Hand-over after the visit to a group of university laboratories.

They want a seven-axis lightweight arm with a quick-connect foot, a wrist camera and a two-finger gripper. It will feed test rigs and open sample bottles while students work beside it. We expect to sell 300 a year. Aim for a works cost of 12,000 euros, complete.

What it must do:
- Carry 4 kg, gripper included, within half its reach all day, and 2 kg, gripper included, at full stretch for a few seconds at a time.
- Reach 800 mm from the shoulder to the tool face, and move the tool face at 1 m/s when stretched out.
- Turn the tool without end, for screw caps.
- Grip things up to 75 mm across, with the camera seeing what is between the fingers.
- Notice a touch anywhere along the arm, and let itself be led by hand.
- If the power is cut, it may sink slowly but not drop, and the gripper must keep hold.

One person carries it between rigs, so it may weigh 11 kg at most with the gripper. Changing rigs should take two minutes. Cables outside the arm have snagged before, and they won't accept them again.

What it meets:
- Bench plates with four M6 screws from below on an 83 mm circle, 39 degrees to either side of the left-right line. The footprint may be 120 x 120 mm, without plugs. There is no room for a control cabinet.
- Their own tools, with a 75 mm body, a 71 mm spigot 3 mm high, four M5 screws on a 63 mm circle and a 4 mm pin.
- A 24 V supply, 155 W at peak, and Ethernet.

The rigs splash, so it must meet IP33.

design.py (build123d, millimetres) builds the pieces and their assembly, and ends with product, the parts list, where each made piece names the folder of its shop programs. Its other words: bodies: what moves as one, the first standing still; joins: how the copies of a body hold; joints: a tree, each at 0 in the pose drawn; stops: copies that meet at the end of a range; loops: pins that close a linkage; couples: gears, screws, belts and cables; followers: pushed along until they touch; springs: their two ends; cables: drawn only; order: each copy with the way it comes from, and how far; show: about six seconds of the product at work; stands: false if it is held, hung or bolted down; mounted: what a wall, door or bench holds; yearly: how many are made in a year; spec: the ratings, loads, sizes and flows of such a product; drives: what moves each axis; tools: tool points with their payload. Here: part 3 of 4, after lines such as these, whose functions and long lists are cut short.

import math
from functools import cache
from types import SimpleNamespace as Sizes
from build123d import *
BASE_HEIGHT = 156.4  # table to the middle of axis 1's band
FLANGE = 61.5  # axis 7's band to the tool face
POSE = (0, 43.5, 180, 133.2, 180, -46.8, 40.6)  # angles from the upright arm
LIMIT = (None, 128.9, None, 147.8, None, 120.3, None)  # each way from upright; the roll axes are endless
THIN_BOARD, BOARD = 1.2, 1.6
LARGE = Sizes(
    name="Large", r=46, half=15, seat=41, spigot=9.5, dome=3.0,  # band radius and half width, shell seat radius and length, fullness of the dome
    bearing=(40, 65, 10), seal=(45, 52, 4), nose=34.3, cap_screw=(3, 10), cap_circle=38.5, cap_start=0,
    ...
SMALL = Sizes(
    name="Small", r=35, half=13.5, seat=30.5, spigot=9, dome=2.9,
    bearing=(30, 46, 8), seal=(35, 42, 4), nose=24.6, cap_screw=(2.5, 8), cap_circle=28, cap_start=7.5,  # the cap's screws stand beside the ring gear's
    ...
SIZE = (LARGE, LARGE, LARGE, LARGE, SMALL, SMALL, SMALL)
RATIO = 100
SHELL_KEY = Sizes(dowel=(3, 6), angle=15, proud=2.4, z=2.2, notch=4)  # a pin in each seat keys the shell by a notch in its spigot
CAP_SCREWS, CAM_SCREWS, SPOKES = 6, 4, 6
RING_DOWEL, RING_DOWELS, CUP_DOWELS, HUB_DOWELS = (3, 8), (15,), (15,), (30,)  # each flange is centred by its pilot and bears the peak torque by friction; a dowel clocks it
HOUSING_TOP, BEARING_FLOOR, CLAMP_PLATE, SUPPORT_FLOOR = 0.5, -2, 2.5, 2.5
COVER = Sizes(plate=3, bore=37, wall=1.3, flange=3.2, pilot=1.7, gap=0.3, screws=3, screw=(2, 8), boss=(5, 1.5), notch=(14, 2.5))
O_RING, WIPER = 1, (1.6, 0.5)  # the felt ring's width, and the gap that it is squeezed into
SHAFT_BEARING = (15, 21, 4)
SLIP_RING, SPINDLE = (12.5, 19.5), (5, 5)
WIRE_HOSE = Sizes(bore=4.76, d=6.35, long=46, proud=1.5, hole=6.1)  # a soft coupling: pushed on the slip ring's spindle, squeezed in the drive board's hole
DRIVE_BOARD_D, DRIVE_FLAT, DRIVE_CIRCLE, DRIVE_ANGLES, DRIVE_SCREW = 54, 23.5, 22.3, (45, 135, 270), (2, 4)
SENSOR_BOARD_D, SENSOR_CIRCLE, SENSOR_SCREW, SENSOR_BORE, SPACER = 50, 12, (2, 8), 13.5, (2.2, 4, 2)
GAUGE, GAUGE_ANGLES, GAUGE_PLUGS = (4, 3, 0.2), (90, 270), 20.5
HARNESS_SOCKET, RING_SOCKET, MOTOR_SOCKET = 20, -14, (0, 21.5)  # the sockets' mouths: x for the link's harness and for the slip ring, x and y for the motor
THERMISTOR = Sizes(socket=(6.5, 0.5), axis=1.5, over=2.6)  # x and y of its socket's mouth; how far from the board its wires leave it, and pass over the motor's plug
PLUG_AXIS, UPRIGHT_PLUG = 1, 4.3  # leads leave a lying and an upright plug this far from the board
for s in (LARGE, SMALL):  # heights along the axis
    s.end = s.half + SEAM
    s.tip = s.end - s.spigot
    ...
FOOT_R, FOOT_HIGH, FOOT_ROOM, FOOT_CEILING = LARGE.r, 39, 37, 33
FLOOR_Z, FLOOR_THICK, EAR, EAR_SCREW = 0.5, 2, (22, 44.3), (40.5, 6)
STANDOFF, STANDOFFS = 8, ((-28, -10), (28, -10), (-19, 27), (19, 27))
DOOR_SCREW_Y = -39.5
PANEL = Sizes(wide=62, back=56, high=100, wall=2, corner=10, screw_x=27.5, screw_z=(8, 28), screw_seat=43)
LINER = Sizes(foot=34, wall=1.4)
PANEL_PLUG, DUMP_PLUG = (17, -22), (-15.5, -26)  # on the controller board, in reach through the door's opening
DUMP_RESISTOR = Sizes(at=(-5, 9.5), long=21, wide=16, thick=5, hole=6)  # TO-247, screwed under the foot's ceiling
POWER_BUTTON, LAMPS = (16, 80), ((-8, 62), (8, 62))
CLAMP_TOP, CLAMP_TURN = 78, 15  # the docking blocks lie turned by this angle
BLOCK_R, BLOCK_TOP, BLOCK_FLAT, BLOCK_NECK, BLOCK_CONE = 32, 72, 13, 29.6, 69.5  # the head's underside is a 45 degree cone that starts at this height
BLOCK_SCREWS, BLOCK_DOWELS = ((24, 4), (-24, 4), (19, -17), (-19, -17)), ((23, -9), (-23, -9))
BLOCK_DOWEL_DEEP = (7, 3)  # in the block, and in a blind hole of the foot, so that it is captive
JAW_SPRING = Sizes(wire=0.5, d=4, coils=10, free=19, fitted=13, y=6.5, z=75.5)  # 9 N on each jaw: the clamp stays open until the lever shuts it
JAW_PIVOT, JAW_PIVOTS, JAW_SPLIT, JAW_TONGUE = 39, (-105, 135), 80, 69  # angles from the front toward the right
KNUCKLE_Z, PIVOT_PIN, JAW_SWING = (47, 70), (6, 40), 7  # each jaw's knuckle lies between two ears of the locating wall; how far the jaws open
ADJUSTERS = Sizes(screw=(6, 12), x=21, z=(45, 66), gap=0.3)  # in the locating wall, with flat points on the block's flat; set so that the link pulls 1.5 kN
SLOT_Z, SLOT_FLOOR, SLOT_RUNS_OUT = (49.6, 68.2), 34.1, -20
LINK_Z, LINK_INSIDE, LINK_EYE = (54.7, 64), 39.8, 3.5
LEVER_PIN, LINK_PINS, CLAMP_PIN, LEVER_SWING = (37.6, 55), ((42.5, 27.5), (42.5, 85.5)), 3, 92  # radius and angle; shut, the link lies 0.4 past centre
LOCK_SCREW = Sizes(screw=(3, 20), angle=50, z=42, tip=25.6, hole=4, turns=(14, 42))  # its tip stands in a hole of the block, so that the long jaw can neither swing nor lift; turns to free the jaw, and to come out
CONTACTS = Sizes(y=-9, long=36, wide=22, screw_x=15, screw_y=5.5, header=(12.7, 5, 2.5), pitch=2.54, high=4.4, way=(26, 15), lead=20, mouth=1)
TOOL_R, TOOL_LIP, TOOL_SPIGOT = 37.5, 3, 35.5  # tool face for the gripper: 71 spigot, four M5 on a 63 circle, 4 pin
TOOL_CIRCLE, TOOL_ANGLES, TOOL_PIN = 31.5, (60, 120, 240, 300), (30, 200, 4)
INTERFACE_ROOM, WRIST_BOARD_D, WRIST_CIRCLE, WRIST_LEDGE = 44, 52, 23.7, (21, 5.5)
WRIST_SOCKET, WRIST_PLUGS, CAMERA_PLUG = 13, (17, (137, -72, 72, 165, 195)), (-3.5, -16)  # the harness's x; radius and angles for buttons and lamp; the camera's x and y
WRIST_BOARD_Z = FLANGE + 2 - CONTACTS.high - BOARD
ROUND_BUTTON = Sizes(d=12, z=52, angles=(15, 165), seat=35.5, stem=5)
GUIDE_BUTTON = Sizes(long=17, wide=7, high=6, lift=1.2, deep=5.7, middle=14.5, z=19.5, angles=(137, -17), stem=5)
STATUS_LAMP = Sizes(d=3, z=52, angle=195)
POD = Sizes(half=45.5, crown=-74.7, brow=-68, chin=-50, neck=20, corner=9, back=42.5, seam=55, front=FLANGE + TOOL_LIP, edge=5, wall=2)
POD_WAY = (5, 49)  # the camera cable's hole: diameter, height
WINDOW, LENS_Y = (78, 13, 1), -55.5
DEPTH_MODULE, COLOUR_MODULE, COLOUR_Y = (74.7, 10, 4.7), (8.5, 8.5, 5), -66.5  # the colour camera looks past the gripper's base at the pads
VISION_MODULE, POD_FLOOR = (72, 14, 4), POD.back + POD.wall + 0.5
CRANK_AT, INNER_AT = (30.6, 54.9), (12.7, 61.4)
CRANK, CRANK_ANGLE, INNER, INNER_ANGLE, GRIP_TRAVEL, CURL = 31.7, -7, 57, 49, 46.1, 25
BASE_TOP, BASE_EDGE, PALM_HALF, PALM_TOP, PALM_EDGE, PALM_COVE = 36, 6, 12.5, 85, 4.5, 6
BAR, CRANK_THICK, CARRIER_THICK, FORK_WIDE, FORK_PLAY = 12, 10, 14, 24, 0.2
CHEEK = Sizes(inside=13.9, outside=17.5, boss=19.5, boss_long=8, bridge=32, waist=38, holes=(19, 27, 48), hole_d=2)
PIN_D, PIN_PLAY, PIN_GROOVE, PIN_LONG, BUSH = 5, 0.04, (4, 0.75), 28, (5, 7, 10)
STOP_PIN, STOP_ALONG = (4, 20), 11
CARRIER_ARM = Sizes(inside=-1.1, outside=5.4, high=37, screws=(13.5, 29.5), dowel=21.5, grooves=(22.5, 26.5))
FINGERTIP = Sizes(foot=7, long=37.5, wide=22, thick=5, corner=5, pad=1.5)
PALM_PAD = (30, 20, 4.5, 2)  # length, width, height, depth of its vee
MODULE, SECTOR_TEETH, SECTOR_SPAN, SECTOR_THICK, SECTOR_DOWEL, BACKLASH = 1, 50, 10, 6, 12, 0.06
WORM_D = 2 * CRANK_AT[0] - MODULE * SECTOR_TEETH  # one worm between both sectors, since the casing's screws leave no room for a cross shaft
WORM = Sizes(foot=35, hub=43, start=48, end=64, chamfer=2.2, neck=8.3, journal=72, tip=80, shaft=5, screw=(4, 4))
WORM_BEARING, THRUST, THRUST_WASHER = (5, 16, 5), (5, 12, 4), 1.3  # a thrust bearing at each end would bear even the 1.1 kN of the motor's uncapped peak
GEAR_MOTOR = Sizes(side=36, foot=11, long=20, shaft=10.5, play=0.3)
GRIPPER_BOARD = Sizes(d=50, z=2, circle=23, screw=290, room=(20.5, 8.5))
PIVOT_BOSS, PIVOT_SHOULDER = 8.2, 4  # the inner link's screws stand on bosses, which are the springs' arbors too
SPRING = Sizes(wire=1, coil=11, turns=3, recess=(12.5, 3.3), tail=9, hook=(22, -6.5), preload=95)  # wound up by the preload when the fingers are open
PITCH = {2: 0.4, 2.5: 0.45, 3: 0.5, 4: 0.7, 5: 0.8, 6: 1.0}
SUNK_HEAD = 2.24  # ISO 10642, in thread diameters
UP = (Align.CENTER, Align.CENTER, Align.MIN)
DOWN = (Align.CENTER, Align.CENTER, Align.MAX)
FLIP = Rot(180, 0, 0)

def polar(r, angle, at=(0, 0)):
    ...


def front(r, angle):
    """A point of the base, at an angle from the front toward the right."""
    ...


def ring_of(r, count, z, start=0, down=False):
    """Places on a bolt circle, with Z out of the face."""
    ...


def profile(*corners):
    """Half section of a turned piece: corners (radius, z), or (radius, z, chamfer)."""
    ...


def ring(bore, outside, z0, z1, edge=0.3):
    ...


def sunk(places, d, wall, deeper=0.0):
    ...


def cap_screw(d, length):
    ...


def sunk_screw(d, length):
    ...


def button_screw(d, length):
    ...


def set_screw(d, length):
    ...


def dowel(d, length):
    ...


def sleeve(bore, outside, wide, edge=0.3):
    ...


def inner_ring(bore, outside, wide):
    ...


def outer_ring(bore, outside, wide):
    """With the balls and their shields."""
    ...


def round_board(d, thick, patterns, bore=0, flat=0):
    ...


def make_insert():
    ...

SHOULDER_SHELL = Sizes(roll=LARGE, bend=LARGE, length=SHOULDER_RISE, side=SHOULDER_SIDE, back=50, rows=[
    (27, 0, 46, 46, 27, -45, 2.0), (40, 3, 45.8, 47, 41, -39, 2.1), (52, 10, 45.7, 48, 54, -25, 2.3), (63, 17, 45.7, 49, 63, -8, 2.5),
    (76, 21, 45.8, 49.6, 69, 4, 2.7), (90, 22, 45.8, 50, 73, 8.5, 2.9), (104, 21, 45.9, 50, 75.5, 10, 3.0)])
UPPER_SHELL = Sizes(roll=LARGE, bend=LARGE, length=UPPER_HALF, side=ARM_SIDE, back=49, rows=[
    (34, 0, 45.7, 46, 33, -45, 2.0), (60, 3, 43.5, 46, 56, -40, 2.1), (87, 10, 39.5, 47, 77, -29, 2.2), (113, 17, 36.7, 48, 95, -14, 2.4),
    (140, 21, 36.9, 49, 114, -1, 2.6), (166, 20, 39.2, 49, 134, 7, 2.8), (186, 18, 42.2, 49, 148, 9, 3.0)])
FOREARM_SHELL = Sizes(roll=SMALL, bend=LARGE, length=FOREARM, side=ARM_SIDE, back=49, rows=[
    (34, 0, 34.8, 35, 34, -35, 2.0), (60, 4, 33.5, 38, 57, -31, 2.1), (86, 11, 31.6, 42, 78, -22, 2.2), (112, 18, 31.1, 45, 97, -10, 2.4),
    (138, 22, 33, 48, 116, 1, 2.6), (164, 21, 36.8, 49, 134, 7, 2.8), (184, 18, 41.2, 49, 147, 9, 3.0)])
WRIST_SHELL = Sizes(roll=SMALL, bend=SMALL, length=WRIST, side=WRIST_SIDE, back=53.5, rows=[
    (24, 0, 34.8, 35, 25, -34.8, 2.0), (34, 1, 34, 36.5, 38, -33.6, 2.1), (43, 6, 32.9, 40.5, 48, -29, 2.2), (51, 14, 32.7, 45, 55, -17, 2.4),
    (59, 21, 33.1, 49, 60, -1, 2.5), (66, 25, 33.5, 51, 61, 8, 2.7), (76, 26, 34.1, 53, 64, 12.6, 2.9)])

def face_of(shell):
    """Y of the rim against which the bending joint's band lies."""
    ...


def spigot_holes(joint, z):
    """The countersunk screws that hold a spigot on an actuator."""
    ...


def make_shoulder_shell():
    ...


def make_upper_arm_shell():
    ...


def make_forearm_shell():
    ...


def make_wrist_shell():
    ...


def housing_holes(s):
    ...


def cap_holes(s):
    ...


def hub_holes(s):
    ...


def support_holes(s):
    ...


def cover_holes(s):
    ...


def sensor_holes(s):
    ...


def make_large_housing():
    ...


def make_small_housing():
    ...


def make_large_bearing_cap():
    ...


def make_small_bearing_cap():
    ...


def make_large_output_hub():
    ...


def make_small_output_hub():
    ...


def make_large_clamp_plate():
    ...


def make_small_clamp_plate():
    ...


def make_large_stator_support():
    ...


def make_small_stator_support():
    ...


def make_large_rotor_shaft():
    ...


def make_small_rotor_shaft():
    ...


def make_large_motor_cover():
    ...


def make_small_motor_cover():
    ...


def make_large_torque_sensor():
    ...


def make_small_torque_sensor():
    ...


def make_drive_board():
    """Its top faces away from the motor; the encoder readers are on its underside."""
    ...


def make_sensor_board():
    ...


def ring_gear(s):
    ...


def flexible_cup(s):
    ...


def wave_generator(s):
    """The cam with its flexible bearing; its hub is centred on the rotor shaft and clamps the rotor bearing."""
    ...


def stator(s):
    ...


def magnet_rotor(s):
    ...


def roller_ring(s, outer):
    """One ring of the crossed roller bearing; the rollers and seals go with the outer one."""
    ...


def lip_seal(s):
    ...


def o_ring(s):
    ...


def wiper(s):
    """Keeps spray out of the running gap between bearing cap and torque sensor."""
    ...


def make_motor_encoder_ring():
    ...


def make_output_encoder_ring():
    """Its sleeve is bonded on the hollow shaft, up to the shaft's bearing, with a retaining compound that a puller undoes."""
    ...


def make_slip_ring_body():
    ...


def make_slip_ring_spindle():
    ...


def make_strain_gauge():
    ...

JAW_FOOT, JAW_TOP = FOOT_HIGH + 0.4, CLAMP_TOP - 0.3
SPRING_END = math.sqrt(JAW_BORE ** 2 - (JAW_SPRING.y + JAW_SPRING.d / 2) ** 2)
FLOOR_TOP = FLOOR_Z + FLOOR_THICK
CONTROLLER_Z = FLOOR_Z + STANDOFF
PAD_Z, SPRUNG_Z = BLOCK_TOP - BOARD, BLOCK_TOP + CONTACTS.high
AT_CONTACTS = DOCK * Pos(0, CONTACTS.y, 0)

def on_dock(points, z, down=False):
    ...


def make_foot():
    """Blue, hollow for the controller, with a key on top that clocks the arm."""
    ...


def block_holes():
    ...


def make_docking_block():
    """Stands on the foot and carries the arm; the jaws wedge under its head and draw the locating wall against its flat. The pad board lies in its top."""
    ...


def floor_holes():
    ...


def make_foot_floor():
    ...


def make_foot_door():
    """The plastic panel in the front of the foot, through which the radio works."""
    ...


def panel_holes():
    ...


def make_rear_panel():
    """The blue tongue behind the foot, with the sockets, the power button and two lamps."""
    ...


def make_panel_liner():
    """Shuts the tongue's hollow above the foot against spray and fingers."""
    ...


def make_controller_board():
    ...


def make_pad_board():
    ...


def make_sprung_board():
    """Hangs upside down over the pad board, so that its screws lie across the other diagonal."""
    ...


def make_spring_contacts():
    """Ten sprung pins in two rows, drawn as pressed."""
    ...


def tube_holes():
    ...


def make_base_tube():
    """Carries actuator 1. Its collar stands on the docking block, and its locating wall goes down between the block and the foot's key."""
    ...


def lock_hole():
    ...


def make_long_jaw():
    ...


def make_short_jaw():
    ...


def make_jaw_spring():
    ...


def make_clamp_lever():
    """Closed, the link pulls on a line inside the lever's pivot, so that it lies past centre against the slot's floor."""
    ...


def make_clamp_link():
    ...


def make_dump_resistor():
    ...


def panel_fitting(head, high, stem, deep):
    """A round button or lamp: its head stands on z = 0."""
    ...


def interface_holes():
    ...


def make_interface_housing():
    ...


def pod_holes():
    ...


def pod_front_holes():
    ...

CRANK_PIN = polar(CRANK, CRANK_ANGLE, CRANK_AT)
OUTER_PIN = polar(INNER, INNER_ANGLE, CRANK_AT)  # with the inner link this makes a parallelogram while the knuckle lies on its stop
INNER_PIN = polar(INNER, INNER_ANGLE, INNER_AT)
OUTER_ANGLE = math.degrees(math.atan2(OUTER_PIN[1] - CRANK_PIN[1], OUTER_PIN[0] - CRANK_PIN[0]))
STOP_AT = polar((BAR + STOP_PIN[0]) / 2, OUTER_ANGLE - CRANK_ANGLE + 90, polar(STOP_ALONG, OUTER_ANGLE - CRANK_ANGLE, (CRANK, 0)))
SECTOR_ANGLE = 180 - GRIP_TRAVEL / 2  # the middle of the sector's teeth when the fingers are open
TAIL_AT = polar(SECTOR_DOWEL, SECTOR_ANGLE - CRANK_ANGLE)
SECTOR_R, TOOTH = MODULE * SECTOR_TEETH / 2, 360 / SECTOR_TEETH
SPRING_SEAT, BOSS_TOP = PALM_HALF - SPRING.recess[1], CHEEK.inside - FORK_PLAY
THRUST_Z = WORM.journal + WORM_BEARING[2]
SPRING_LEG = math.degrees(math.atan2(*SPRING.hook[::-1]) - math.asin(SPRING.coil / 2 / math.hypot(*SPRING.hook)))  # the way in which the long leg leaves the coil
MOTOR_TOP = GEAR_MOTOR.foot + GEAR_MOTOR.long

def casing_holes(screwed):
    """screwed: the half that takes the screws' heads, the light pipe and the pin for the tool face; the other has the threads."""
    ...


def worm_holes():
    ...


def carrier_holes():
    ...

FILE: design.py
def make_palm_pad():
    long, wide, high, vee = PALM_PAD
    with BuildPart() as pad:
        with BuildSketch():
            RectangleRounded(long, wide, 2)
        with BuildSketch(Plane.XY.offset(high)):
            RectangleRounded(long - 0.4, wide - 0.4, 1.8)
        loft()
        with BuildSketch(Plane.XZ):
            Polygon((0, high - vee), (long / 3, high), (-long / 3, high), align=None)
        extrude(amount=wide, both=True, mode=Mode.SUBTRACT)
    return pad.part


def make_finger_pin():
    r, end, groove, inner = (PIN_D - PIN_PLAY) / 2, PIN_LONG / 2, PIN_GROOVE[0] / 2, FORK_WIDE / 2 + 0.05
    half = ((r, inner), (groove, inner), (groove, inner + PIN_GROOVE[1]), (r, inner + PIN_GROOVE[1]), (r, end, 0.3), (0, end))
    with BuildPart() as pin:
        revolve(profile(*[(c[0], -c[1], *c[2:]) for c in half[::-1]], *half), Axis.Z)
    return pin.part


def make_e_clip():
    with BuildPart() as clip:
        with BuildSketch():
            Circle(4.5)
            Circle(PIN_GROOVE[0] / 2, mode=Mode.SUBTRACT)
            Polygon((0, -1.3), (5, -2.2), (5, 2.2), (0, 1.3), align=None, mode=Mode.SUBTRACT)
        extrude(amount=0.7)
    return clip.part


def make_finger_spring():
    """Its tail lies in the casing, its hook on the inner link's outer edge; it keeps the knuckle on its stop."""
    r, hook = SPRING.coil / 2, SPRING.hook
    low, high = SPRING_SEAT + SPRING.wire / 2, CHEEK.inside - SPRING.wire / 2 - 0.05
    with BuildPart() as spring:
        revolve(ring(SPRING.coil - SPRING.wire, SPRING.coil + SPRING.wire, low - SPRING.wire / 2, high + SPRING.wire / 2, 0.25), Axis.Z)  # its coils are drawn as a ring
        for points in (((0, -r, low), (SPRING.tail, -r, low)), ((*polar(r, SPRING_LEG + 90), high), (*hook, high), (*hook, CHEEK.outside - 0.5))):
            with BuildLine() as leg:
                FilletPolyline(*points, radius=1.2) if points[2:] else Line(*points)
            with BuildSketch(Plane(points[0], z_dir=Vector(points[1]) - Vector(points[0]))):
                Circle(SPRING.wire / 2 - 0.01)
            sweep(path=leg.wire())
    return spring.part


def make_gear_motor_case():
    with BuildPart() as case:
        Box(GEAR_MOTOR.side, GEAR_MOTOR.side, GEAR_MOTOR.long, align=UP)
        chamfer(case.edges().filter_by(Axis.Z), 3)
        with Locations((0, 0, GEAR_MOTOR.long)):
            Cylinder(WORM.shaft / 2 + 0.01, 10, align=DOWN, mode=Mode.SUBTRACT)
    return case.part


def make_gear_motor_shaft():
    with BuildPart() as shaft:
        revolve(profile((0, -10), (WORM.shaft / 2 - 0.01, -10), (WORM.shaft / 2 - 0.01, GEAR_MOTOR.shaft, 0.3), (0, GEAR_MOTOR.shaft)), Axis.Z)
        with Locations((WORM.shaft / 2 - 0.5, 0, 1.5)):  # the flat for the worm's set screw
            Box(2, WORM.shaft, GEAR_MOTOR.shaft, align=(Align.MIN, Align.CENTER, Align.MIN), mode=Mode.SUBTRACT)
    return shaft.part


def thrust_washer(turning):
    """The shaft's washer stands on z = 0; the housing's is drawn with the balls and their cage."""
    bore, outside, high = THRUST
    with BuildPart() as washer:
        revolve(ring(bore, outside - 0.2, 0, THRUST_WASHER, 0.15) if turning else ring(bore + 0.2, outside, THRUST_WASHER, high, 0.15), Axis.Z)
    return washer.part


def make_gripper_board():
    """The lands for the wrist's spring contacts are on its underside."""
    return round_board(GRIPPER_BOARD.d, BOARD, [polar(GRIPPER_BOARD.circle, GRIPPER_BOARD.screw - a) for a in (180, 0)])

# ---------------------------------------------------------------- where everything sits, and how it goes together

AXES = ("base", "shoulder", "upper arm", "elbow", "forearm", "wrist", "tool")
LINKS = ("base", "shoulder link", "upper arm 1", "upper arm 2", "forearm link", "wrist 1", "wrist 2", "interface")

SHELLS = (("Shoulder shell", SHOULDER_SHELL), ("Upper arm shell", UPPER_SHELL), ("Upper arm shell", UPPER_SHELL),
          ("Forearm shell", FOREARM_SHELL), ("Wrist shell", WRIST_SHELL), ("Wrist shell", WRIST_SHELL))


def frames():
    """Each actuator's frame on its motor's side and on its output's. At a bending joint X points along the link."""
    fixed, output = [Pos(0, 0, BASE_HEIGHT)], []
    for k, angle in enumerate(POSE):
        output.append(fixed[k] * Rot(0, 0, angle + 180 * (k % 2)))
        if k < len(SHELLS):
            shell = SHELLS[k][1]
            step = Plane((shell.length, 0, shell.side), (0, 1, 0), (1, 0, 0)) if k % 2 else Plane((0, shell.side, shell.length), (0, 0, -1), (0, 1, 0))
            fixed.append(output[k] * step.location)
    return fixed, output


FIXED, OUTPUT = frames()
SHELL_AT = [FIXED[k + 1] * Plane((0, 0, 0), (0, 0, -1), (1, 0, 0)).location if k % 2 else OUTPUT[k] * Plane((0, 0, 0), (0, 0, 1), (1, 0, 0)).location for k in range(len(SHELLS))]
TOOL = OUTPUT[-1]
HAND = TOOL * Pos(0, 0, FLANGE)
PLACES, BODIES, JOINS, ORDER, JOINTS, COUPLES, DRIVES, STOPS, LOOPS, FOLLOWERS, SPRINGS, CABLES = {}, {LINKS[0]: []}, [], [], [], [], [], [], [], [], [], []


def point(frame, *xyz):
    return [round(v, 3) for v in (frame * Pos(*xyz)).position]


def way(frame, *xyz):
    return [round(v, 5) for v in ((frame * Pos(*xyz)).position - frame.position).normalized()]


def copies(piece, body, places):
    """Sets copies of a piece on a body, and gives their names."""
    names = [f"{piece}-{len(PLACES.get(piece, ())) + k + 1}" for k in range(len(places))]
    PLACES.setdefault(piece, []).extend(places)
    BODIES.setdefault(body, []).extend(names)
    return names


def copy(piece, body, place):
    return copies(piece, body, [place])[0]


def screws(kind, size, body, frame, pattern, inset=0.0):
    """A screw in each hole of a pattern; countersunk heads and heads in counterbores go down to their seats."""
    down = inset + (pattern.bore[1] if pattern.bore else 0) + ((pattern.sink - SUNK_HEAD * size[0]) / 2 if pattern.sink else 0)
    return copies(f"{kind} M{size[0]}x{size[1]}", body, [frame * place * Pos(0, 0, -down) for place in pattern.places])


def dowels(size, body, frame, pattern, proud):
    """A dowel in each hole of a pattern, standing out by proud."""
    return copies("Dowel {}x{}".format(*size), body, [frame * place * Pos(0, 0, proud - size[1]) for place in pattern.places])


def place_of(name):
    piece, _, number = name.rpartition("-")
    return PLACES[piece][int(number) - 1]


def step(names, frame, xyz, travel):
    return {"put": [names] if isinstance(names, str) else names, "from": way(frame, *xyz), "travel": travel}


def driven_in(names, travel=20):
    """Steps for screws and pins, each along its own axis; those that point the same way go in together."""
    ways = {}
    for name in names:
        ways.setdefault(tuple(round(v, 3) + 0.0 for v in way(place_of(name), 0, 0, 1)), []).append(name)
    return [step(group, place_of(group[0]), (0, 0, 1), travel) for group in ways.values()]


def hinge(name, on, moves, frame, **more):
    JOINTS.append({"name": name, "type": "hinge", "on": on, "moves": moves, "at": point(frame, 0, 0, 0), "axis": way(frame, 0, 0, 1), **more})


def cable(body, d, finish, *stations):
    """stations: (frame, point, direction)."""
    CABLES.append({"d": d, "finish": finish, "through": [[body, point(frame, *at), way(frame, *along)] for frame, at, along in stations]})


def two_leads(body, *stations):
    """The pair of wires of a button or lamp, side by side across their way."""
    first, last = (frame * Pos(*at) for frame, at, _ in (stations[0], stations[-1]))
    across = (last.position - first.position).cross(Vector(way(stations[0][0], *stations[0][2]))).normalized()
    for side, colour in ((0.4, "red"), (-0.4, "black")):
        cable(body, 0.7, f"{colour} plastic", *((Pos(across * side) * frame, at, along) for frame, at, along in stations))


def fit_actuator(k):
    """Builds actuator k aside, as a group."""
    s, at, out, name = SIZE[k], FIXED[k], OUTPUT[k], AXES[k]
    link, next_link, rotor = LINKS[k], LINKS[k + 1], f"{name} rotor"
    front_way, back_way = (0, 0, 1), (0, 0, -1)
    still = lambda piece, z=0.0: copy(piece.replace("*", s.name), link, at * Pos(0, 0, z))
    fast = lambda piece, z=0.0: copy(piece.replace("*", s.name), rotor, at * Pos(0, 0, z))
    slow = lambda piece, z=0.0: copy(piece.replace("*", s.name), next_link, out * Pos(0, 0, z))

    body, cap, support, cover, gear, iron = map(still, ("* housing", "* bearing cap", "* stator support", "* motor cover", "* ring gear", "* stator"))
    hub, sensor, cup, plate = slow("* output hub"), slow("* torque sensor"), slow("* flexspline"), slow("* clamp plate", s.cup_floor)
    shaft, cam, magnets = fast("* rotor shaft"), fast("* wave generator"), fast("* rotor", s.stack_back)
    rollers = [still("* output bearing outer", BEARING_FLOOR), slow("* output bearing inner", BEARING_FLOOR)]
    rotor_bearing = [f(piece, s.floor - s.rotor_bearing[2]) for f, piece in ((still, "* rotor bearing outer"), (fast, "* rotor bearing inner"))]
    shaft_bearing = [fast("Shaft bearing outer", s.shaft_bearing), slow("Shaft bearing inner", s.shaft_bearing)]
    seal, cord, felt = still("* lip seal", s.cap_top - s.seal[2] - 0.1), still("* O-ring", HOUSING_TOP + O_RING / 2), still("* wiper", s.cap_flange)
    motor_ring, output_ring = fast("Motor encoder ring", s.ring_face), slow("Output encoder ring", s.ring_face)
    slip_ring, hose = [slow("Slip ring body", s.slip_ring), still("Slip ring spindle", s.slip_ring)], still("Wire hose", s.hose_end)
    drive_at = at * Pos(0, 0, s.cover_back) * FLIP
    drive, reader = copy("Drive board", link, drive_at), slow("Sensor board", s.sensor_board)
    spacers = copies("Spacer", next_link, [out * place for place in sensor_holes(s)[1].places])
    gauge_r = (s.sensor_hub + s.nose) / 2
    gauges = copies("Strain gauge", next_link, [out * Rot(0, 0, a) * Pos(gauge_r, 0, s.web_top) for a in GAUGE_ANGLES])

    cam_screws = screws("Countersunk screw", s.cam_screw, rotor, at, sunk(ring_of(s.cam_circle, CAM_SCREWS, s.ring_front + 0.3), s.cam_screw[0], 0))
    cap_screws = screws("Countersunk screw", s.cap_screw, link, at, cap_holes(s)[0])
    cup_screws = screws("Cap screw", s.cup_screw, next_link, out, hub_holes(s)[1], -CLAMP_PLATE - s.boss[2])
    ring_screws = screws("Button screw", s.ring_screw, link, at, support_holes(s)[0])
    cover_screws = screws("Cap screw", COVER.screw, link, at, cover_holes(s)[1])
    hub_screws = screws("Cap screw", s.hub_screw, next_link, out, sensor_holes(s)[0])
    board_screws = screws("Cap screw", DRIVE_SCREW, link, at, cover_holes(s)[0], -THIN_BOARD) + screws("Cap screw", SENSOR_SCREW, next_link, out, sensor_holes(s)[1], -THIN_BOARD - SPACER[2])
    ring_pins = dowels(RING_DOWEL, link, at, housing_holes(s)[3], RING_DOWEL[1] / 2)
    keys = dowels(SHELL_KEY.dowel, link, at, housing_holes(s)[4], SHELL_KEY.proud) + dowels(SHELL_KEY.dowel, next_link, out, sensor_holes(s)[4], SHELL_KEY.proud)
    hub_pins = dowels(s.dowel, next_link, out, hub_holes(s)[2], s.dowel[1] / 2) + dowels(s.dowel, next_link, out, hub_holes(s)[3], CLAMP_PLATE + s.boss[2])

    JOINS.extend([*([pin, body, "press"] for pin in ring_pins), *([pin, hub, "press"] for pin in hub_pins), [keys[0], body, "press"], [keys[1], sensor, "press"],
                  [rollers[1], hub, "press"], [rollers[0], body, "press"], [seal, cap, "press"], [rotor_bearing[0], support, "glue"], [rotor_bearing[1], shaft, "press"],
                  [shaft_bearing[0], shaft, "glue"], [shaft_bearing[1], hub, "press"], [magnets, shaft, "glue"], [felt, cap, "glue"],
                  [motor_ring, shaft, "glue"], [output_ring, hub, "glue"], [slip_ring[0], hub, "glue"], [slip_ring[1], hose, "press"], [hose, drive, "press"],
                  *([gauge, sensor, "glue"] for gauge in gauges)])
    from_front = lambda names, travel=70: step(names, at, front_way, travel)
    from_back = lambda names, travel=70: step(names, at, back_way, travel)
    ORDER.extend([
        {"group": f"{name} motor", "steps": [{"put": [support]}, from_back(rotor_bearing), from_back(shaft), from_back(magnets), from_front(cam), *driven_in(cam_screws)]},
        {"group": f"{name} hub", "steps": [{"put": [hub]}, *driven_in(hub_pins), from_back(rollers)]},
        {"group": f"{name} cap", "steps": [{"put": [cap]}, from_front(seal), from_back(cord), from_front(felt)]},
        {"group": f"{name} slip ring", "steps": [{"put": slip_ring}, from_back(hose, 15)]},
        {"group": f"{name} actuator", "steps": [
            {"put": [body]}, *driven_in(ring_pins), from_front(f"@{name} hub"), from_front(f"@{name} cap"), *driven_in(cap_screws), from_back(plate), from_back(cup), *driven_in(cup_screws, 50),
            from_back(gear), from_back(f"@{name} motor"), *driven_in(ring_screws, 45), from_back(iron), from_back(shaft_bearing), from_back(motor_ring), from_back(output_ring),
            from_back(cover), *driven_in(cover_screws), from_front(sensor), *driven_in([*hub_screws, *keys]),
            from_front(gauges), from_front(f"@{name} slip ring", 90), from_back(drive), from_front(spacers), from_front(reader),
            *driven_in(board_screws)]}])

    limits = {"range": [round(-LIMIT[k] - POSE[k], 1), round(LIMIT[k] - POSE[k], 1)]} if LIMIT[k] else {}
    hinge(name, link, next_link, at, **limits)
    hinge(rotor, link, rotor, at * Pos(0, 0, s.floor - s.rotor_bearing[2] / 2))
    COUPLES.append({"follows": rotor, "drive": name, "ratio": -RATIO, "between": [cam, cup], "unit": True})
    DRIVES.append({"joint": name, "by": [iron, magnets], "rated": s.rated, "peak": s.peak, "speed": s.speed, "brake": False})

    # Leads that lie side by side are drawn as one: the motor's twelve, its thermistor's two, the slip ring's twelve on each side, and a gauge's three
    (x, y), coils, plug = MOTOR_SOCKET, s.stack_back - s.winding - 0.45, s.board_back - PLUG_AXIS
    cable(link, 0.85, "red plastic", (at, (x, DRIVE_FLAT - 0.5, coils), (0, 1, 0)), (at, (x, DRIVE_FLAT - 0.5 + (coils - plug) / 2, (coils + plug) / 2), back_way),
          (at, (x, DRIVE_FLAT - 0.5, plug), (0, -1, 0)), (at, (x, y, plug), (0, -1, 0)))
    lane, over = THERMISTOR.socket[0], s.board_back - THERMISTOR.over
    cable(link, 0.5, "white plastic", (at, (lane, y, coils), (0, 1, 0)), (at, (lane, y + (coils - over) / 2, (coils + over) / 2), back_way),
          (at, (lane, y, over), (0, -1, 0)), (at, (lane, y - 14, over), (0, -1, 0)), (at, (*THERMISTOR.socket, s.board_back - THERMISTOR.axis), (0, -1, 0)))
    cable(link, 1, "blue plastic", (at, (0, 0, s.slip_ring - SPINDLE[1]), back_way), (at, (0, 0, s.hose_end), back_way),
          (at, (-3.2, 0, s.hose_end - 3.2), (-1, 0, 0)), (at, (RING_SOCKET, 0, plug), (-1, 0, 0)))
    top, lands = s.slip_ring + SLIP_RING[1], s.sensor_board + THIN_BOARD
    cable(next_link, 1, "blue plastic", (out, (0, 0, top), front_way), (out, (-4, 0, max(top + 4, lands + 2)), (-1, 0, 0)), (out, (RING_SOCKET, 0, lands + PLUG_AXIS), (-1, 0, 0)))
    for angle in GAUGE_ANGLES:
        spoke, reach = out * Rot(0, 0, angle), max(gauge_r + 3.5, SENSOR_BOARD_D / 2 + 1.5)
        cable(next_link, 0.4, "red plastic", (spoke, (gauge_r + 1.5, 0, s.web_top + GAUGE[2] + 0.2), (1, 0, 0)), (spoke, (reach, 0, s.sensor_board), front_way),
              (spoke, (GAUGE_PLUGS + 3, 0, lands + UPRIGHT_PLUG + 3), (-1, 0, 0)), (spoke, (GAUGE_PLUGS, 0, lands + UPRIGHT_PLUG), back_way))


def shell_screws(k, output):
    s = SIZE[k]
    pattern = spigot_holes(s, s.screw_z if output else -s.screw_z)
    return driven_in(screws("Countersunk screw", s.shell_screw, LINKS[k + output], OUTPUT[k] if output else FIXED[k], pattern), 10)


def fit_band(k):
    """Where a joint stands bent, the half between its links goes on first from the open side, and is slid round."""
    s, bent = SIZE[k], bool(LIMIT[k])
    for n, turn in enumerate((180, 0) if POSE[k] > 0 else (0, 180)):
        at = FIXED[k] * Rot(0, 0, turn)
        half = copy(f"{s.name} half band", LINKS[k], at)
        JOINS.append([half, f"{s.name} housing-{SIZE[:k + 1].count(s)}", "snap"])
        slid = {"turn": {"at": point(at, 0, 0, 0), "axis": way(at, 0, 0, 1), "angle": 180}} if bent and not n else {}
        ORDER.append({**step(half, at, (0, -1 if slid else 1, 0), s.r + 2), **slid})


def link_cable(k):
    """The harness through shell k, from one actuator's sensor board to the next one's drive board: twelve wires side by side, with a latching plug at each end."""
    # It is 80 longer than drawn and lies in a bow in the shell, so that it is plugged in outside the mouth before the actuator is seated
    shell, before, after = SHELLS[k][1], SIZE[k], SIZE[k + 1]
    sensor_z, drive_z = before.sensor_board + THIN_BOARD + PLUG_AXIS, after.board_back - PLUG_AXIS
    start, end = (OUTPUT[k], (HARNESS_SOCKET, 0, sensor_z), (1, 0, 0)), (FIXED[k + 1], (HARNESS_SOCKET, 0, drive_z), (-1, 0, 0))
    neck = (SHELL_AT[k], (shell.length - shell.bend.r - 8, (face_of(shell) + shell.back) / 2, 0), (-1 if k % 2 else 1, 0, 0))
    if k % 2:
        cable(LINKS[k + 1], 1, "white plastic", start, neck, (FIXED[k + 1], (HARNESS_SOCKET + 5, 0, drive_z - 5), (0, 0, 1)), end)
    else:
        cable(LINKS[k + 1], 1, "white plastic", start, (OUTPUT[k], (HARNESS_SOCKET + 6, 0, sensor_z + 6), (0, 0, 1)), neck,
              (FIXED[k + 1], (after.support + 1, 0, drive_z), (-1, 0, 0)), end)


def fit_base():
    base, here, up, down = LINKS[0], Pos(), (0, 0, 1), (0, 0, -1)
    foot, floor, door, panel = copy("Foot", base, here), copy("Foot floor", base, Pos(0, 0, FLOOR_Z)), copy("Foot door", base, here), copy("Rear panel", base, here)
    liner = copy("Panel liner", base, here)
    posts = copies("Standoff", base, [Pos(*p, FLOOR_Z) for p in STANDOFFS])
    controller, insert = copy("Controller board", base, Pos(0, 0, CONTROLLER_Z)), copy("Insert", base, Pos(0, DOOR_SCREW_Y, FLOOR_TOP) * FLIP)
    controller_screws = copies("Button screw M3x8", base, [Pos(*p, CONTROLLER_Z + BOARD) for p in STANDOFFS])
    floor_screws = screws("Countersunk screw", (3, 8), base, Pos(0, 0, FLOOR_Z), floor_holes()[0])
    panel_back = lambda x, z: Pos(x, PANEL.back, z) * Rot(-90, 0, 0)
    button, lamps = copy("Power button", base, panel_back(0, POWER_BUTTON[1])), copies("Panel lamp", base, [panel_back(*p) for p in LAMPS])
    pads, sprung = copy("Pad board", base, AT_CONTACTS * Pos(0, 0, PAD_Z)), copy("Sprung board", base, AT_CONTACTS * Pos(0, 0, CLAMP_TOP) * FLIP)
    contacts = copy("Spring contacts", base, AT_CONTACTS * Pos(0, 0, SPRUNG_Z) * FLIP)
    tube, block = copy("Base tube", base, here), copy("Docking block", base, here)
    resistor_at = on_dock([DUMP_RESISTOR.at], FOOT_CEILING, down=True)[0]
    resistor, resistor_screw = copy("Dump resistor", base, resistor_at), copy("Cap screw M3x10", base, resistor_at * Pos(0, 0, DUMP_RESISTOR.thick))
    block_dowels = copies("Dowel 4x10", base, on_dock(BLOCK_DOWELS, FOOT_HIGH + BLOCK_DOWEL_DEEP[0], down=True))
    JOINS.extend([*([pin, block, "press"] for pin in block_dowels), *([post, floor, "press"] for post in posts), [insert, door, "press"], *([part, panel, "glue"] for part in (button, *lamps, liner)), [contacts, sprung, "solder"]])

    jaws = [copy("Long jaw", "long jaw", here), copy("Short jaw", "short jaw", here)]
    lever, link = copy("Clamp lever", "clamp lever", here), copy("Clamp link", "clamp link", here)
    pivots = dowels(PIVOT_PIN, base, here, tube_holes()[0], -1)
    pins = [copy("Dowel 3x30", body, Pos(*front(*pin), JAW_FOOT + 34) * FLIP) for body, pin in (("long jaw", LEVER_PIN), ("short jaw", LINK_PINS[1]))]
    short_pin = copy("Dowel 3x18", "clamp lever", Pos(*front(*LINK_PINS[0]), SLOT_Z[0] + 0.3))
    lock = screws("Set screw", LOCK_SCREW.screw, "lock screw", here, lock_hole(), FOOT_R - LOCK_SCREW.tip - LOCK_SCREW.screw[1])
    adjusters = screws("Set screw", ADJUSTERS.screw, base, here, tube_holes()[3], ADJUSTERS.gap)
    spring_seats = [place * Pos(0, 0, SPRING_END - BLOCK_R - JAW_SPRING.fitted) for place in tube_holes()[4].places]
    springs = copies("Jaw spring", base, spring_seats)
    SPRINGS.extend({"copy": spring, "from": [base, point(seat, 0, 0, 0)], "to": [name, point(seat, 0, 0, JAW_SPRING.fitted)]}
                   for spring, seat, name in zip(springs, spring_seats, ("long jaw", "short jaw")))
    JOINS.extend([[pins[0], jaws[0], "press"], [pins[1], jaws[1], "press"], [short_pin, lever, "press"], *([pin, tube, "press"] for pin in pivots)])
    unlocked = {"lock screw": 360 * LOCK_SCREW.turns[0]}
    for name, angle, limits in (("long jaw", JAW_PIVOTS[0], [-JAW_SWING, 0.1]), ("short jaw", JAW_PIVOTS[1], [0, JAW_SWING])):
        hinge(name, base, name, Pos(*front(JAW_PIVOT, angle), sum(KNUCKLE_Z) / 2), range=limits, after=unlocked)
    hinge("lock screw", "long jaw", "lock screw", lock_hole().places[0], type="screw", pitch=PITCH[LOCK_SCREW.screw[0]], range=[0, 360 * LOCK_SCREW.turns[1]], comes_out=True)
    middle = sum(LINK_Z) / 2
    hinge("clamp lever", "long jaw", "clamp lever", Pos(*front(*LEVER_PIN), middle), range=[0, LEVER_SWING], after=unlocked)
    hinge("clamp link", "clamp lever", "clamp link", Pos(*front(*LINK_PINS[0]), middle))
    LOOPS.append({"between": ["clamp link", "short jaw"], "at": [*front(*LINK_PINS[1]), middle], "axis": [0, 0, 1]})
    STOPS.append({"joint": "clamp lever", "at": 0, "between": [lever, jaws[0]]})

    outward = lambda angle: (*front(1, angle), 0)
    ORDER.extend([
        {"group": "controller", "steps": [{"put": [floor]}, step(posts, here, down, 12), step(controller, here, up, 10), *driven_in(controller_screws)]},
        {"group": "door", "steps": [{"put": [door]}, step(insert, here, down, 10)]},
        {"group": "panel", "steps": [{"put": [panel]}, *driven_in([button, *lamps]), step(liner, here, outward(0), 20)]},
        {"group": "sprung contacts", "steps": [{"put": [sprung]}, step(contacts, here, down, 8)]},
        {"group": "lever", "steps": [{"put": [lever]}, step(link, here, outward(45), 25), *driven_in([short_pin], 25)]},
        {"group": "docking block", "steps": [{"put": [block]}, *driven_in(block_dowels), step(pads, here, up, 10), *driven_in(screws("Cap screw", (2, 6), base, here, block_holes()[2], -BOARD))]},
        {"put": [tube]}, step("@sprung contacts", here, down, 50), *driven_in(screws("Cap screw", (2, 6), base, here, tube_holes()[1], -BOARD), 50),
        *driven_in([*adjusters, *springs], 35), step("@docking block", here, down, 45), step(jaws[0], here, outward(-10), 50), step(jaws[1], here, outward(100), 30), *driven_in(pivots, 60),
        step("@lever", here, outward(30), 40), *driven_in(pins, 40), *driven_in(lock, 25),
        step(foot, here, down, 20), step(resistor, here, down, 40), *driven_in([resistor_screw, *copies("Cap screw M5x16", base, on_dock(BLOCK_SCREWS, FOOT_CEILING, down=True))], 50),
        step("@controller", here, down, 40), *driven_in(floor_screws[:-1]), step("@panel", here, outward(180), 30), *driven_in(screws("Cap screw", (3, 12), base, here, panel_holes()[0]), 30),
        step("@door", here, outward(0), 30), *driven_in(floor_screws[-1:])])  # the door comes last, when the panel's and the resistor's plugs are in

    top, ahead = CONTROLLER_Z + BOARD, (0, -1, 0)
    cable(base, 3, "black plastic", (AT_CONTACTS, (0, 0, top + 6), up), (AT_CONTACTS, (0, 0, PAD_Z), up))
    drive_z = BASE_HEIGHT + LARGE.board_back - PLUG_AXIS
    cable(base, 1, "white plastic", (AT_CONTACTS, (0, -CONTACTS.mouth, CLAMP_TOP + PLUG_AXIS), ahead), (AT_CONTACTS, (0, -CONTACTS.mouth - 4.5, CLAMP_TOP + 6), up),
          (here, (HARNESS_SOCKET + 7, 0, drive_z - 6), up), (here, (HARNESS_SOCKET, 0, drive_z), (-1, 0, 0)))
    lane, plugs = PANEL.back - PANEL.wall - 4.5, top + UPRIGHT_PLUG
    for k, (x, z) in enumerate(sorted(((0, POWER_BUTTON[1] - POWER_BUTTON[0] / 2), *((x, z - STATUS_LAMP.d / 2) for x, z in LAMPS))), -1):
        two_leads(base, (here, (x, lane + 2, z), down), (here, (x, lane, LINER.foot + 1), down), (here, (x, 38, FOOT_CEILING - 6), ahead),
                  (here, (PANEL_PLUG[0] + 2 * k, 0, FOOT_CEILING - 10), ahead), (here, (PANEL_PLUG[0] + 2 * k, PANEL_PLUG[1], plugs), down))
    two_leads(base, (resistor_at, (DUMP_RESISTOR.long - DUMP_RESISTOR.hole - 2, 0, DUMP_RESISTOR.thick), up), (here, (-12, 4, FOOT_CEILING - 10), (-1, -1, 0)),
              (here, (DUMP_PLUG[0], DUMP_PLUG[1] - 3.5, top + 5), down), (here, (*DUMP_PLUG, top + PLUG_AXIS), (0, 1, 0)))


def fit_interface():
    """Gives the steps that follow the bands. The wrist board comes last: its leads are 60 longer than drawn, and are plugged in before it is turned over and lowered."""
    link, ahead, behind = LINKS[-1], (0, 0, 1), (0, 0, -1)
    patterns = interface_holes()
    body = copy("Interface housing", link, TOOL)
    board_at = TOOL * Pos(0, 0, WRIST_BOARD_Z + BOARD) * FLIP
    board, contacts = copy("Wrist board", link, board_at), copy("Spring contacts", link, board_at * FLIP)
    fittings = [*copies("Round button", link, [TOOL * p * Pos(0, 0, -patterns[5].bore[1]) for p in patterns[5].places]), *copies("Guide button", link, [TOOL * p for p in patterns[6].places]),
                copy("Wrist lamp", link, TOOL * patterns[7].places[0])]
    pod, face = copy("Camera pod", link, TOOL), copy("Pod front", link, TOOL)
    window = copy("Camera window", link, TOOL * Pos(0, LENS_Y, POD.front - WINDOW[2]))
    sensors = [copy("Depth module", link, TOOL * Pos(0, LENS_Y, POD.front - POD.wall)), copy("Colour module", link, TOOL * Pos(0, COLOUR_Y, POD.front - POD.wall))]
    vision = copy("Vision module", link, TOOL * Pos(0, LENS_Y, POD_FLOOR))
    JOINS.extend([[contacts, board, "solder"], [vision, pod, "glue"], *([part, body, "glue"] for part in fittings), *([part, face, "glue"] for part in (window, *sensors))])
    ORDER.extend([
        {"group": "pod", "steps": [{"put": [pod]}, step(vision, TOOL, ahead, 15)]},
        {"group": "camera", "steps": [{"put": [face]}, step(window, TOOL, ahead, 8), step(sensors, TOOL, behind, 15), step("@pod", TOOL, behind, 15),
                                      *driven_in(screws("Cap screw", (2.5, 10), link, TOOL, pod_holes()[0]))]},
        {"group": "wrist board", "steps": [{"put": [board]}, step(contacts, TOOL, ahead, 8)]},
        {"group": "interface", "steps": [{"put": [body]}, *driven_in([f for f in fittings if "Guide" not in f])]},
        step("@interface", TOOL, ahead, 40), *shell_screws(6, True)])
    sensor_z, under = SMALL.sensor_board + THIN_BOARD + PLUG_AXIS, WRIST_BOARD_Z - PLUG_AXIS
    cable(link, 1, "white plastic", (TOOL, (HARNESS_SOCKET, 0, sensor_z), (1, 0, 0)), (TOOL, (HARNESS_SOCKET + 6, 0, sensor_z + 6), ahead), (TOOL, (18.5, 0, under - 6), ahead),
          (TOOL, (WRIST_SOCKET, 0, under), (-1, 0, 0)))
    vision_top, plugs = POD_FLOOR + VISION_MODULE[2], WRIST_BOARD_Z - UPRIGHT_PLUG
    for x, y, deep in ((20, LENS_Y, DEPTH_MODULE[2]), (0, COLOUR_Y, COLOUR_MODULE[2])):
        cable(link, 0.3, "orange plastic", (TOOL, (x, y, POD.front - POD.wall - deep), behind), (TOOL, (x, LENS_Y - 5, vision_top), behind))
    cable(link, 0.8, "black plastic", (TOOL, (0, LENS_Y + VISION_MODULE[1] / 2, vision_top - 1), (0, 1, 0)), (TOOL, (0, -TOOL_R - 1, POD_WAY[1]), (0, 1, 0)),
          (TOOL, (0, -24, POD_WAY[1]), (0, 1, 0)), (TOOL, (*CAMERA_PLUG, plugs), ahead))
    tails = (*((a, SMALL.r - GUIDE_BUTTON.deep, GUIDE_BUTTON.z) for a in GUIDE_BUTTON.angles), *((a, ROUND_BUTTON.seat - 8, ROUND_BUTTON.z) for a in ROUND_BUTTON.angles),
             (STATUS_LAMP.angle, TOOL_R - 10.1, STATUS_LAMP.z))
    for (angle, r, z), plug in zip(tails, WRIST_PLUGS[1]):
        side = TOOL * Rot(0, 0, angle)
        rise = [(side, (r - 2.5, 0, z + 3), ahead)] if z < INTERFACE_ROOM else [(side, (WRIST_LEDGE[0], 0, z), (-1, 0, 0))]
        two_leads(link, (side, (r, 0, z), (-1, 0, 0)), *rise, (TOOL, (*polar(WRIST_PLUGS[0], plug), WRIST_BOARD_Z), ahead))
    return [*driven_in([f for f in fittings if "Guide" in f], 12), step("@camera", TOOL, ahead, 30), *driven_in(screws("Countersunk screw", (3, 12), link, TOOL, pod_front_holes()[1])),
            step("@wrist board", TOOL, ahead, 15), *driven_in(screws("Cap screw", (2, 6), link, TOOL, patterns[2], -BOARD))]


def fit_finger(side, turn):
    """Gives the steps that go into the open casing, and those that follow when it is shut."""
    half = HAND * Rot(0, 0, turn)
    plane = half * Plane.XZ.location
    at = lambda p, angle=0.0: plane * Pos(*p) * Rot(0, 0, angle)
    crank, outer, tip, inner = (f"{side} {part}" for part in ("crank", "outer link", "fingertip", "inner link"))
    centred = Pos(0, 0, -BUSH[2] / 2)
    out, ahead, outward = (0, 0, 1), (0, 1, 0), (1, 0, 0)

    arm = copy("Crank", crank, at(CRANK_AT, CRANK_ANGLE))
    sector = copy("Sector", crank, at(CRANK_AT, SECTOR_ANGLE) * (FLIP if turn else Pos()) * Rot(0, 0, -TOOTH / 4))
    crank_bushes = copies("Bush", crank, [at(p) * centred for p in (CRANK_AT, CRANK_PIN)])
    key, stop = (copy(f"Dowel {d}x{length}", crank, at(CRANK_AT, CRANK_ANGLE) * Pos(*p, -length / 2)) for (d, length), p in (((3, CRANK_THICK), TAIL_AT), (STOP_PIN, STOP_AT)))
    axle = copy("Dowel 5x20", LINKS[-1], at(CRANK_AT) * Pos(0, 0, -10))
    link, carrier, fork = copy("Outer link", outer, at(CRANK_PIN, OUTER_ANGLE)), copy("Carrier", tip, at(INNER_PIN)), copy("Inner link", inner, at(INNER_AT, INNER_ANGLE))
    carrier_bushes = copies("Bush", tip, [at(p) * centred for p in (INNER_PIN, OUTER_PIN)])
    tip_at = at(INNER_PIN) * Pos(CARRIER_ARM.inside - FINGERTIP.thick, 0, 0) * Rot(0, 90, 0)
    plate, pad = copy("Fingertip", tip, tip_at), copy("Finger pad", tip, tip_at * Pos(0, 0, -FINGERTIP.pad))
    tip_dowel = copy("Dowel 2x8", tip, tip_at * Pos(0, CARRIER_ARM.dowel, 2))
    tip_screws = screws("Button screw", (3, 8), tip, at(INNER_PIN), carrier_holes()[1])
    pivots = copies("Link pivot screw", LINKS[-1], [at(INNER_AT) * flip * Pos(0, 0, BOSS_TOP + PIVOT_SHOULDER) for flip in (Pos(), FLIP)])
    spring = copy("Finger spring", LINKS[-1], at(INNER_AT, INNER_ANGLE))
    pins = []
    for body, p in ((outer, CRANK_PIN), (outer, OUTER_PIN), (inner, INNER_PIN)):
        pins.append(step(copy("Finger pin", body, at(p)), plane, out, 35))
        pins.append(step(copies("E-clip", body, [at(p, 90) * flip * Pos(0, 0, FORK_WIDE / 2 + 0.075) for flip in (Pos(), FLIP)]), plane, (0, -1, 0), 8))
    JOINS.extend([*([part, arm, "press"] for part in (*crank_bushes, key, stop)), [crank_bushes[0], sector, "press"], [key, sector, "press"],
                  *([bush, carrier, "press"] for bush in carrier_bushes), [tip_dowel, carrier, "glue"], [pad, plate, "glue"], [axle, "Rear casing-1", "press"]])

    hinge(f"{side} finger", LINKS[-1], crank, at(CRANK_AT), range=[0, GRIP_TRAVEL])
    hinge(f"{side} knuckle", crank, outer, at(CRANK_PIN) * FLIP, range=[0, CURL], after={"left finger": GRIP_TRAVEL / 2})
    hinge(f"{side} tip", outer, tip, at(OUTER_PIN))
    hinge(f"{side} inner pivot", LINKS[-1], inner, at(INNER_AT))
    LOOPS.append({"between": [inner, tip], "at": point(at(INNER_PIN), 0, 0, 0), "axis": way(plane, *out)})
    STOPS.append({"joint": f"{side} knuckle", "at": 0, "between": [link, stop]})
    FOLLOWERS.append({"joint": f"{side} knuckle", "between": [link, stop], "toward": -1})
    seat = at(INNER_AT, INNER_ANGLE)
    SPRINGS.append({"copy": spring, "from": [LINKS[-1], point(seat, SPRING.tail, -SPRING.coil / 2, SPRING_SEAT + SPRING.wire / 2)], "to": [inner, point(seat, *SPRING.hook, CHEEK.outside - 0.5)]})

    ORDER.extend([
        {"group": crank, "steps": [{"put": [arm]}, step(sector, at(CRANK_AT, SECTOR_ANGLE), outward, 25), step([*crank_bushes, key, stop], plane, out, 25)]},
        {"group": tip, "steps": [{"put": [carrier]}, step([*carrier_bushes], plane, out, 20), step(tip_dowel, plane, (-1, 0, 0), 12), step(plate, plane, (-1, 0, 0), 10),
                                 *driven_in(tip_screws), step(pad, plane, (-1, 0, 0), 5)]}])
    along_teeth = (0, -1, (1 if turn else -1) * MODULE / WORM_D)
    path = [[round(far * v, 3) for v in unit] for far, unit in ((1.2, way(half, *outward)), (45, way(HAND, *along_teeth)))]  # the throat passes the worm out of mesh, and is then pushed in
    inside = [{"put": [f"@{crank}"], "path": path}, step(axle, HAND, (0, -1, 0), 25)]
    outside = [step(spring, plane, out, 10), step(fork, seat, outward, 60), *driven_in(pivots), step(f"@{tip}", plane, ahead, 30), step(link, plane, outward, 30), *pins]
    return sector, inside, outside

def fit_gripper():
    link, opened = LINKS[-1], (0, -1, 0)
    turned = HAND * Rot(0, 0, 180)
    near, far = copy("Front casing", link, HAND), copy("Rear casing", link, turned)
    case, shaft = copy("Gear motor case", link, HAND * Pos(0, 0, GEAR_MOTOR.foot)), copy("Gear motor shaft", "worm", HAND * Pos(0, 0, MOTOR_TOP))
    worm = copy("Worm", "worm", HAND)
    grub = screws("Set screw", WORM.screw, "worm", HAND, worm_holes()[0], WORM_D / 2 + MODULE - WORM.shaft / 2 + 0.5 - WORM.screw[1])
    lower, upper = ([copy(f"Thrust bearing {part} washer", body, HAND * place) for part, body in (("shaft", "worm"), ("housing", link))] for place in (Pos(0, 0, WORM.foot) * FLIP, Pos(0, 0, THRUST_Z)))
    shim = copy("Shim ring", link, HAND * Pos(0, 0, THRUST_Z + THRUST[2]))
    bearing = [copy(f"Worm bearing {part}", body, HAND * Pos(0, 0, WORM.journal)) for part, body in (("outer", link), ("inner", "worm"))]
    board, pad = copy("Gripper board", link, HAND * Pos(0, 0, GRIPPER_BOARD.z)), copy("Palm pad", link, HAND * Pos(0, 0, PALM_TOP))
    pin = copy("Dowel 4x10", link, HAND * Pos(*polar(*TOOL_PIN[:2]), 6) * FLIP)
    patterns = casing_holes(True)
    pipe = copy("Light pipe", link, HAND * patterns[1].places[0])
    fingers = [fit_finger("left", 0), fit_finger("right", 180)]
    JOINS.extend([[bearing[1], worm, "press"], [pad, near, "glue"], [pad, far, "glue"], [pin, near, "press"], [pipe, near, "glue"], [lower[0], shaft, "press"], [upper[0], worm, "press"]])
    hinge("worm", link, "worm", HAND * Pos(0, 0, WORM.journal))
    COUPLES.extend([{"follows": "worm", "drive": "left finger", "ratio": SECTOR_TEETH, "between": [worm, fingers[0][0]]},
                    {"follows": "right finger", "drive": "worm", "ratio": 1 / SECTOR_TEETH, "between": [fingers[1][0], worm]}])
    DRIVES.append({"joint": "left finger", "by": [case, shaft], "rated": 10, "peak": 11.7, "speed": 80})  # for both cranks, after the worm's loss of 53%, with the motor capped at 0.5 N m: 103 N on each pad
    ORDER.extend([
        {"group": "worm with bearings", "steps": [{"put": [worm]}, step(bearing, HAND, (0, 0, 1), 12), step(upper, HAND, (0, 0, 1), 10)]},
        {"group": "worm drive", "steps": [{"put": [case, shaft]}, step(lower, HAND, (0, 0, 1), 15), step("@worm with bearings", HAND, (0, 0, 1), 15), *driven_in(grub)]},
        {"group": "gripper", "steps": [
            {"put": [far]}, step("@worm drive", HAND, opened, 45), *fingers[0][1], *fingers[1][1], step(shim, HAND, opened, 45), step(near, HAND, opened, 45),
            *driven_in(screws("Cap screw", (3, 16), link, HAND, patterns[0]), 25), step(pad, HAND, (0, 0, 1), 8), *driven_in([pin, pipe]), step(board, HAND, (0, 0, -1), 10),
            *driven_in([name for half in (HAND, turned) for name in screws("Cap screw", (2, 5), link, half, patterns[-1], -BOARD)]), *fingers[0][2], *fingers[1][2]]},
        step("@gripper", HAND, (0, 0, 1), 15), *driven_in([name for half in (HAND, turned) for name in screws("Cap screw", (5, 30), link, half, patterns[-2])], 50)])
    cable(link, 1.6, "black plastic", (HAND, (0, 0, GRIPPER_BOARD.z + BOARD), (0, 0, 1)), (HAND, (0, 0, GEAR_MOTOR.foot), (0, 0, 1)))


def fit_arm():
    fit_base()
    for k, name in enumerate(AXES):
        fit_actuator(k)
        ORDER.extend([step(f"@{name} actuator", FIXED[k], (0, 0, 1), 50), *shell_screws(k, False)])
        if k < len(SHELLS):
            ORDER.extend([step(copy(SHELLS[k][0], LINKS[k + 1], SHELL_AT[k]), FIXED[k], (0, 0, 1), 35), *shell_screws(k, True)])
            link_cable(k)
    after_bands = fit_interface()
    for k in range(len(AXES)):
        fit_band(k)
    ORDER.extend(after_bands)
    fit_gripper()


fit_arm()


def placed(name, piece):
    return [place * piece for place in PLACES[name]]


if __name__ == "__main__":
    assembly = Compound(children=[
        *placed("Foot", make_foot()),  # Foot
        *placed("Foot floor", make_foot_floor()),  # Foot floor
        *placed("Foot door", make_foot_door()),  # Foot door
        *placed("Rear panel", make_rear_panel()),  # Rear panel
        *placed("Panel liner", make_panel_liner()),  # Panel liner
        *placed("Standoff", sleeve(3, 4.2, STANDOFF, 0.1)),  # Standoff
        *placed("Controller board", make_controller_board()),  # Controller board
        *placed("Insert", make_insert()),  # Insert
        *placed("Countersunk screw M3x8", sunk_screw(3, 8)),  # Countersunk screw M3x8
        *placed("Power button", panel_fitting(POWER_BUTTON[0] + 2, 1.5, POWER_BUTTON[0], 6)),  # Power button
        *placed("Panel lamp", panel_fitting(STATUS_LAMP.d + 1, 0.8, STATUS_LAMP.d, 6)),  # Panel lamp
        *placed("Pad board", make_pad_board()),  # Pad board
        *placed("Sprung board", make_sprung_board()),  # Sprung board
        *placed("Spring contacts", make_spring_contacts()),  # Spring contacts
        *placed("Base tube", make_base_tube()),  # Base tube
        *placed("Docking block", make_docking_block()),  # Docking block
        *placed("Dowel 4x10", dowel(4, 10)),  # Dowel 4x10
        *placed("Long jaw", make_long_jaw()),  # Long jaw
        *placed("Short jaw", make_short_jaw()),  # Short jaw
        *placed("Clamp lever", make_clamp_lever()),  # Clamp lever
        *placed("Clamp link", make_clamp_link()),  # Clamp link
        *placed("Dowel 6x40", dowel(6, 40)),  # Dowel 6x40
        *placed("Dowel 3x30", dowel(3, 30)),  # Dowel 3x30
        *placed("Dowel 3x18", dowel(3, 18)),  # Dowel 3x18
        *placed("Set screw M3x20", set_screw(3, 20)),  # Set screw M3x20
        *placed("Set screw M6x12", set_screw(6, 12)),  # Set screw M6x12
        *placed("Jaw spring", make_jaw_spring()),  # Jaw spring
        *placed("Dump resistor", make_dump_resistor()),  # Dump resistor
        *placed("Cap screw M2x6", cap_screw(2, 6)),  # Cap screw M2x6
        *placed("Cap screw M5x16", cap_screw(5, 16)),  # Cap screw M5x16
        *placed("Cap screw M3x12", cap_screw(3, 12)),  # Cap screw M3x12
        *placed("Large housing", make_large_housing()),  # Large housing
        *placed("Large bearing cap", make_large_bearing_cap()),  # Large bearing cap
        *placed("Large stator support", make_large_stator_support()),  # Large stator support
        *placed("Large motor cover", make_large_motor_cover()),  # Large motor cover
        *placed("Large ring gear", ring_gear(LARGE)),  # Large ring gear
        *placed("Large stator", stator(LARGE)),  # Large stator
        *placed("Large output hub", make_large_output_hub()),  # Large output hub
        *placed("Large torque sensor", make_large_torque_sensor()),  # Large torque sensor
        *placed("Large flexspline", flexible_cup(LARGE)),  # Large flexspline
        *placed("Large clamp plate", make_large_clamp_plate()),  # Large clamp plate
        *placed("Large rotor shaft", make_large_rotor_shaft()),  # Large rotor shaft
        *placed("Large wave generator", wave_generator(LARGE)),  # Large wave generator
        *placed("Large rotor", magnet_rotor(LARGE)),  # Large rotor
        *placed("Large output bearing outer", roller_ring(LARGE, outer=True)),  # Large output bearing outer
        *placed("Large output bearing inner", roller_ring(LARGE, outer=False)),  # Large output bearing inner
        *placed("Large rotor bearing outer", outer_ring(*LARGE.rotor_bearing)),  # Large rotor bearing outer
        *placed("Large rotor bearing inner", inner_ring(*LARGE.rotor_bearing)),  # Large rotor bearing inner
        *placed("Shaft bearing outer", outer_ring(*SHAFT_BEARING)),  # Shaft bearing outer
        *placed("Shaft bearing inner", inner_ring(*SHAFT_BEARING)),  # Shaft bearing inner
        *placed("Large lip seal", lip_seal(LARGE)),  # Large lip seal
        *placed("Large O-ring", o_ring(LARGE)),  # Large O-ring
        *placed("Large wiper", wiper(LARGE)),  # Large wiper
        *placed("Motor encoder ring", make_motor_encoder_ring()),  # Motor encoder ring
        *placed("Output encoder ring", make_output_encoder_ring()),  # Output encoder ring
        *placed("Slip ring body", make_slip_ring_body()),  # Slip ring body
        *placed("Slip ring spindle", make_slip_ring_spindle()),  # Slip ring spindle
        *placed("Wire hose", sleeve(WIRE_HOSE.bore, WIRE_HOSE.d, WIRE_HOSE.long, 0.1)),  # Wire hose
        *placed("Drive board", make_drive_board()),  # Drive board
        *placed("Sensor board", make_sensor_board()),  # Sensor board
        *placed("Spacer", sleeve(*SPACER, 0.1)),  # Spacer
        *placed("Strain gauge", make_strain_gauge()),  # Strain gauge
        *placed("Countersunk screw M2.5x12", sunk_screw(2.5, 12)),  # Countersunk screw M2.5x12
        *placed("Countersunk screw M3x10", sunk_screw(3, 10)),  # Countersunk screw M3x10
        *placed("Cap screw M4x12", cap_screw(4, 12)),  # Cap screw M4x12
        *placed("Button screw M3x14", button_screw(3, 14)),  # Button screw M3x14
        *placed("Cap screw M4x10", cap_screw(4, 10)),  # Cap screw M4x10
        *placed("Cap screw M2x4", cap_screw(2, 4)),  # Cap screw M2x4
        *placed("Cap screw M2x8", cap_screw(2, 8)),  # Cap screw M2x8
        *placed("Dowel 3x8", dowel(3, 8)),  # Dowel 3x8
        *placed("Dowel 3x6", dowel(3, 6)),  # Dowel 3x6
        *placed("Shoulder shell", make_shoulder_shell()),  # Shoulder shell
        *placed("Upper arm shell", make_upper_arm_shell()),  # Upper arm shell
        *placed("Forearm shell", make_forearm_shell()),  # Forearm shell
        *placed("Small housing", make_small_housing()),  # Small housing
        *placed("Small bearing cap", make_small_bearing_cap()),  # Small bearing cap
        *placed("Small stator support", make_small_stator_support()),  # Small stator support
        *placed("Small motor cover", make_small_motor_cover()),  # Small motor cover
        *placed("Small ring gear", ring_gear(SMALL)),  # Small ring gear
        *placed("Small stator", stator(SMALL)),  # Small stator
        *placed("Small output hub", make_small_output_hub()),  # Small output hub
        *placed("Small torque sensor", make_small_torque_sensor()),  # Small torque sensor
        *placed("Small flexspline", flexible_cup(SMALL)),  # Small flexspline
        *placed("Small clamp plate", make_small_clamp_plate()),  # Small clamp plate
        *placed("Small rotor shaft", make_small_rotor_shaft()),  # Small rotor shaft
        *placed("Small wave generator", wave_generator(SMALL)),  # Small wave generator
        *placed("Small rotor", magnet_rotor(SMALL)),  # Small rotor
        *placed("Small output bearing outer", roller_ring(SMALL, outer=True)),  # Small output bearing outer
        *placed("Small output bearing inner", roller_ring(SMALL, outer=False)),  # Small output bearing inner
        *placed("Small rotor bearing outer", outer_ring(*SMALL.rotor_bearing)),  # Small rotor bearing outer
        *placed("Small rotor bearing inner", inner_ring(*SMALL.rotor_bearing)),  # Small rotor bearing inner
        *placed("Small lip seal", lip_seal(SMALL)),  # Small lip seal
        *placed("Small O-ring", o_ring(SMALL)),  # Small O-ring
        *placed("Small wiper", wiper(SMALL)),  # Small wiper
        *placed("Countersunk screw M2x10", sunk_screw(2, 10)),  # Countersunk screw M2x10
        *placed("Countersunk screw M2.5x8", sunk_screw(2.5, 8)),  # Countersunk screw M2.5x8
        *placed("Cap screw M3x10", cap_screw(3, 10)),  # Cap screw M3x10
        *placed("Button screw M2.5x12", button_screw(2.5, 12)),  # Button screw M2.5x12
        *placed("Cap screw M3x8", cap_screw(3, 8)),  # Cap screw M3x8
        *placed("Countersunk screw M3x6", sunk_screw(3, 6)),  # Countersunk screw M3x6
        *placed("Wrist shell", make_wrist_shell()),  # Wrist shell
        *placed("Interface housing", make_interface_housing()),  # Interface housing
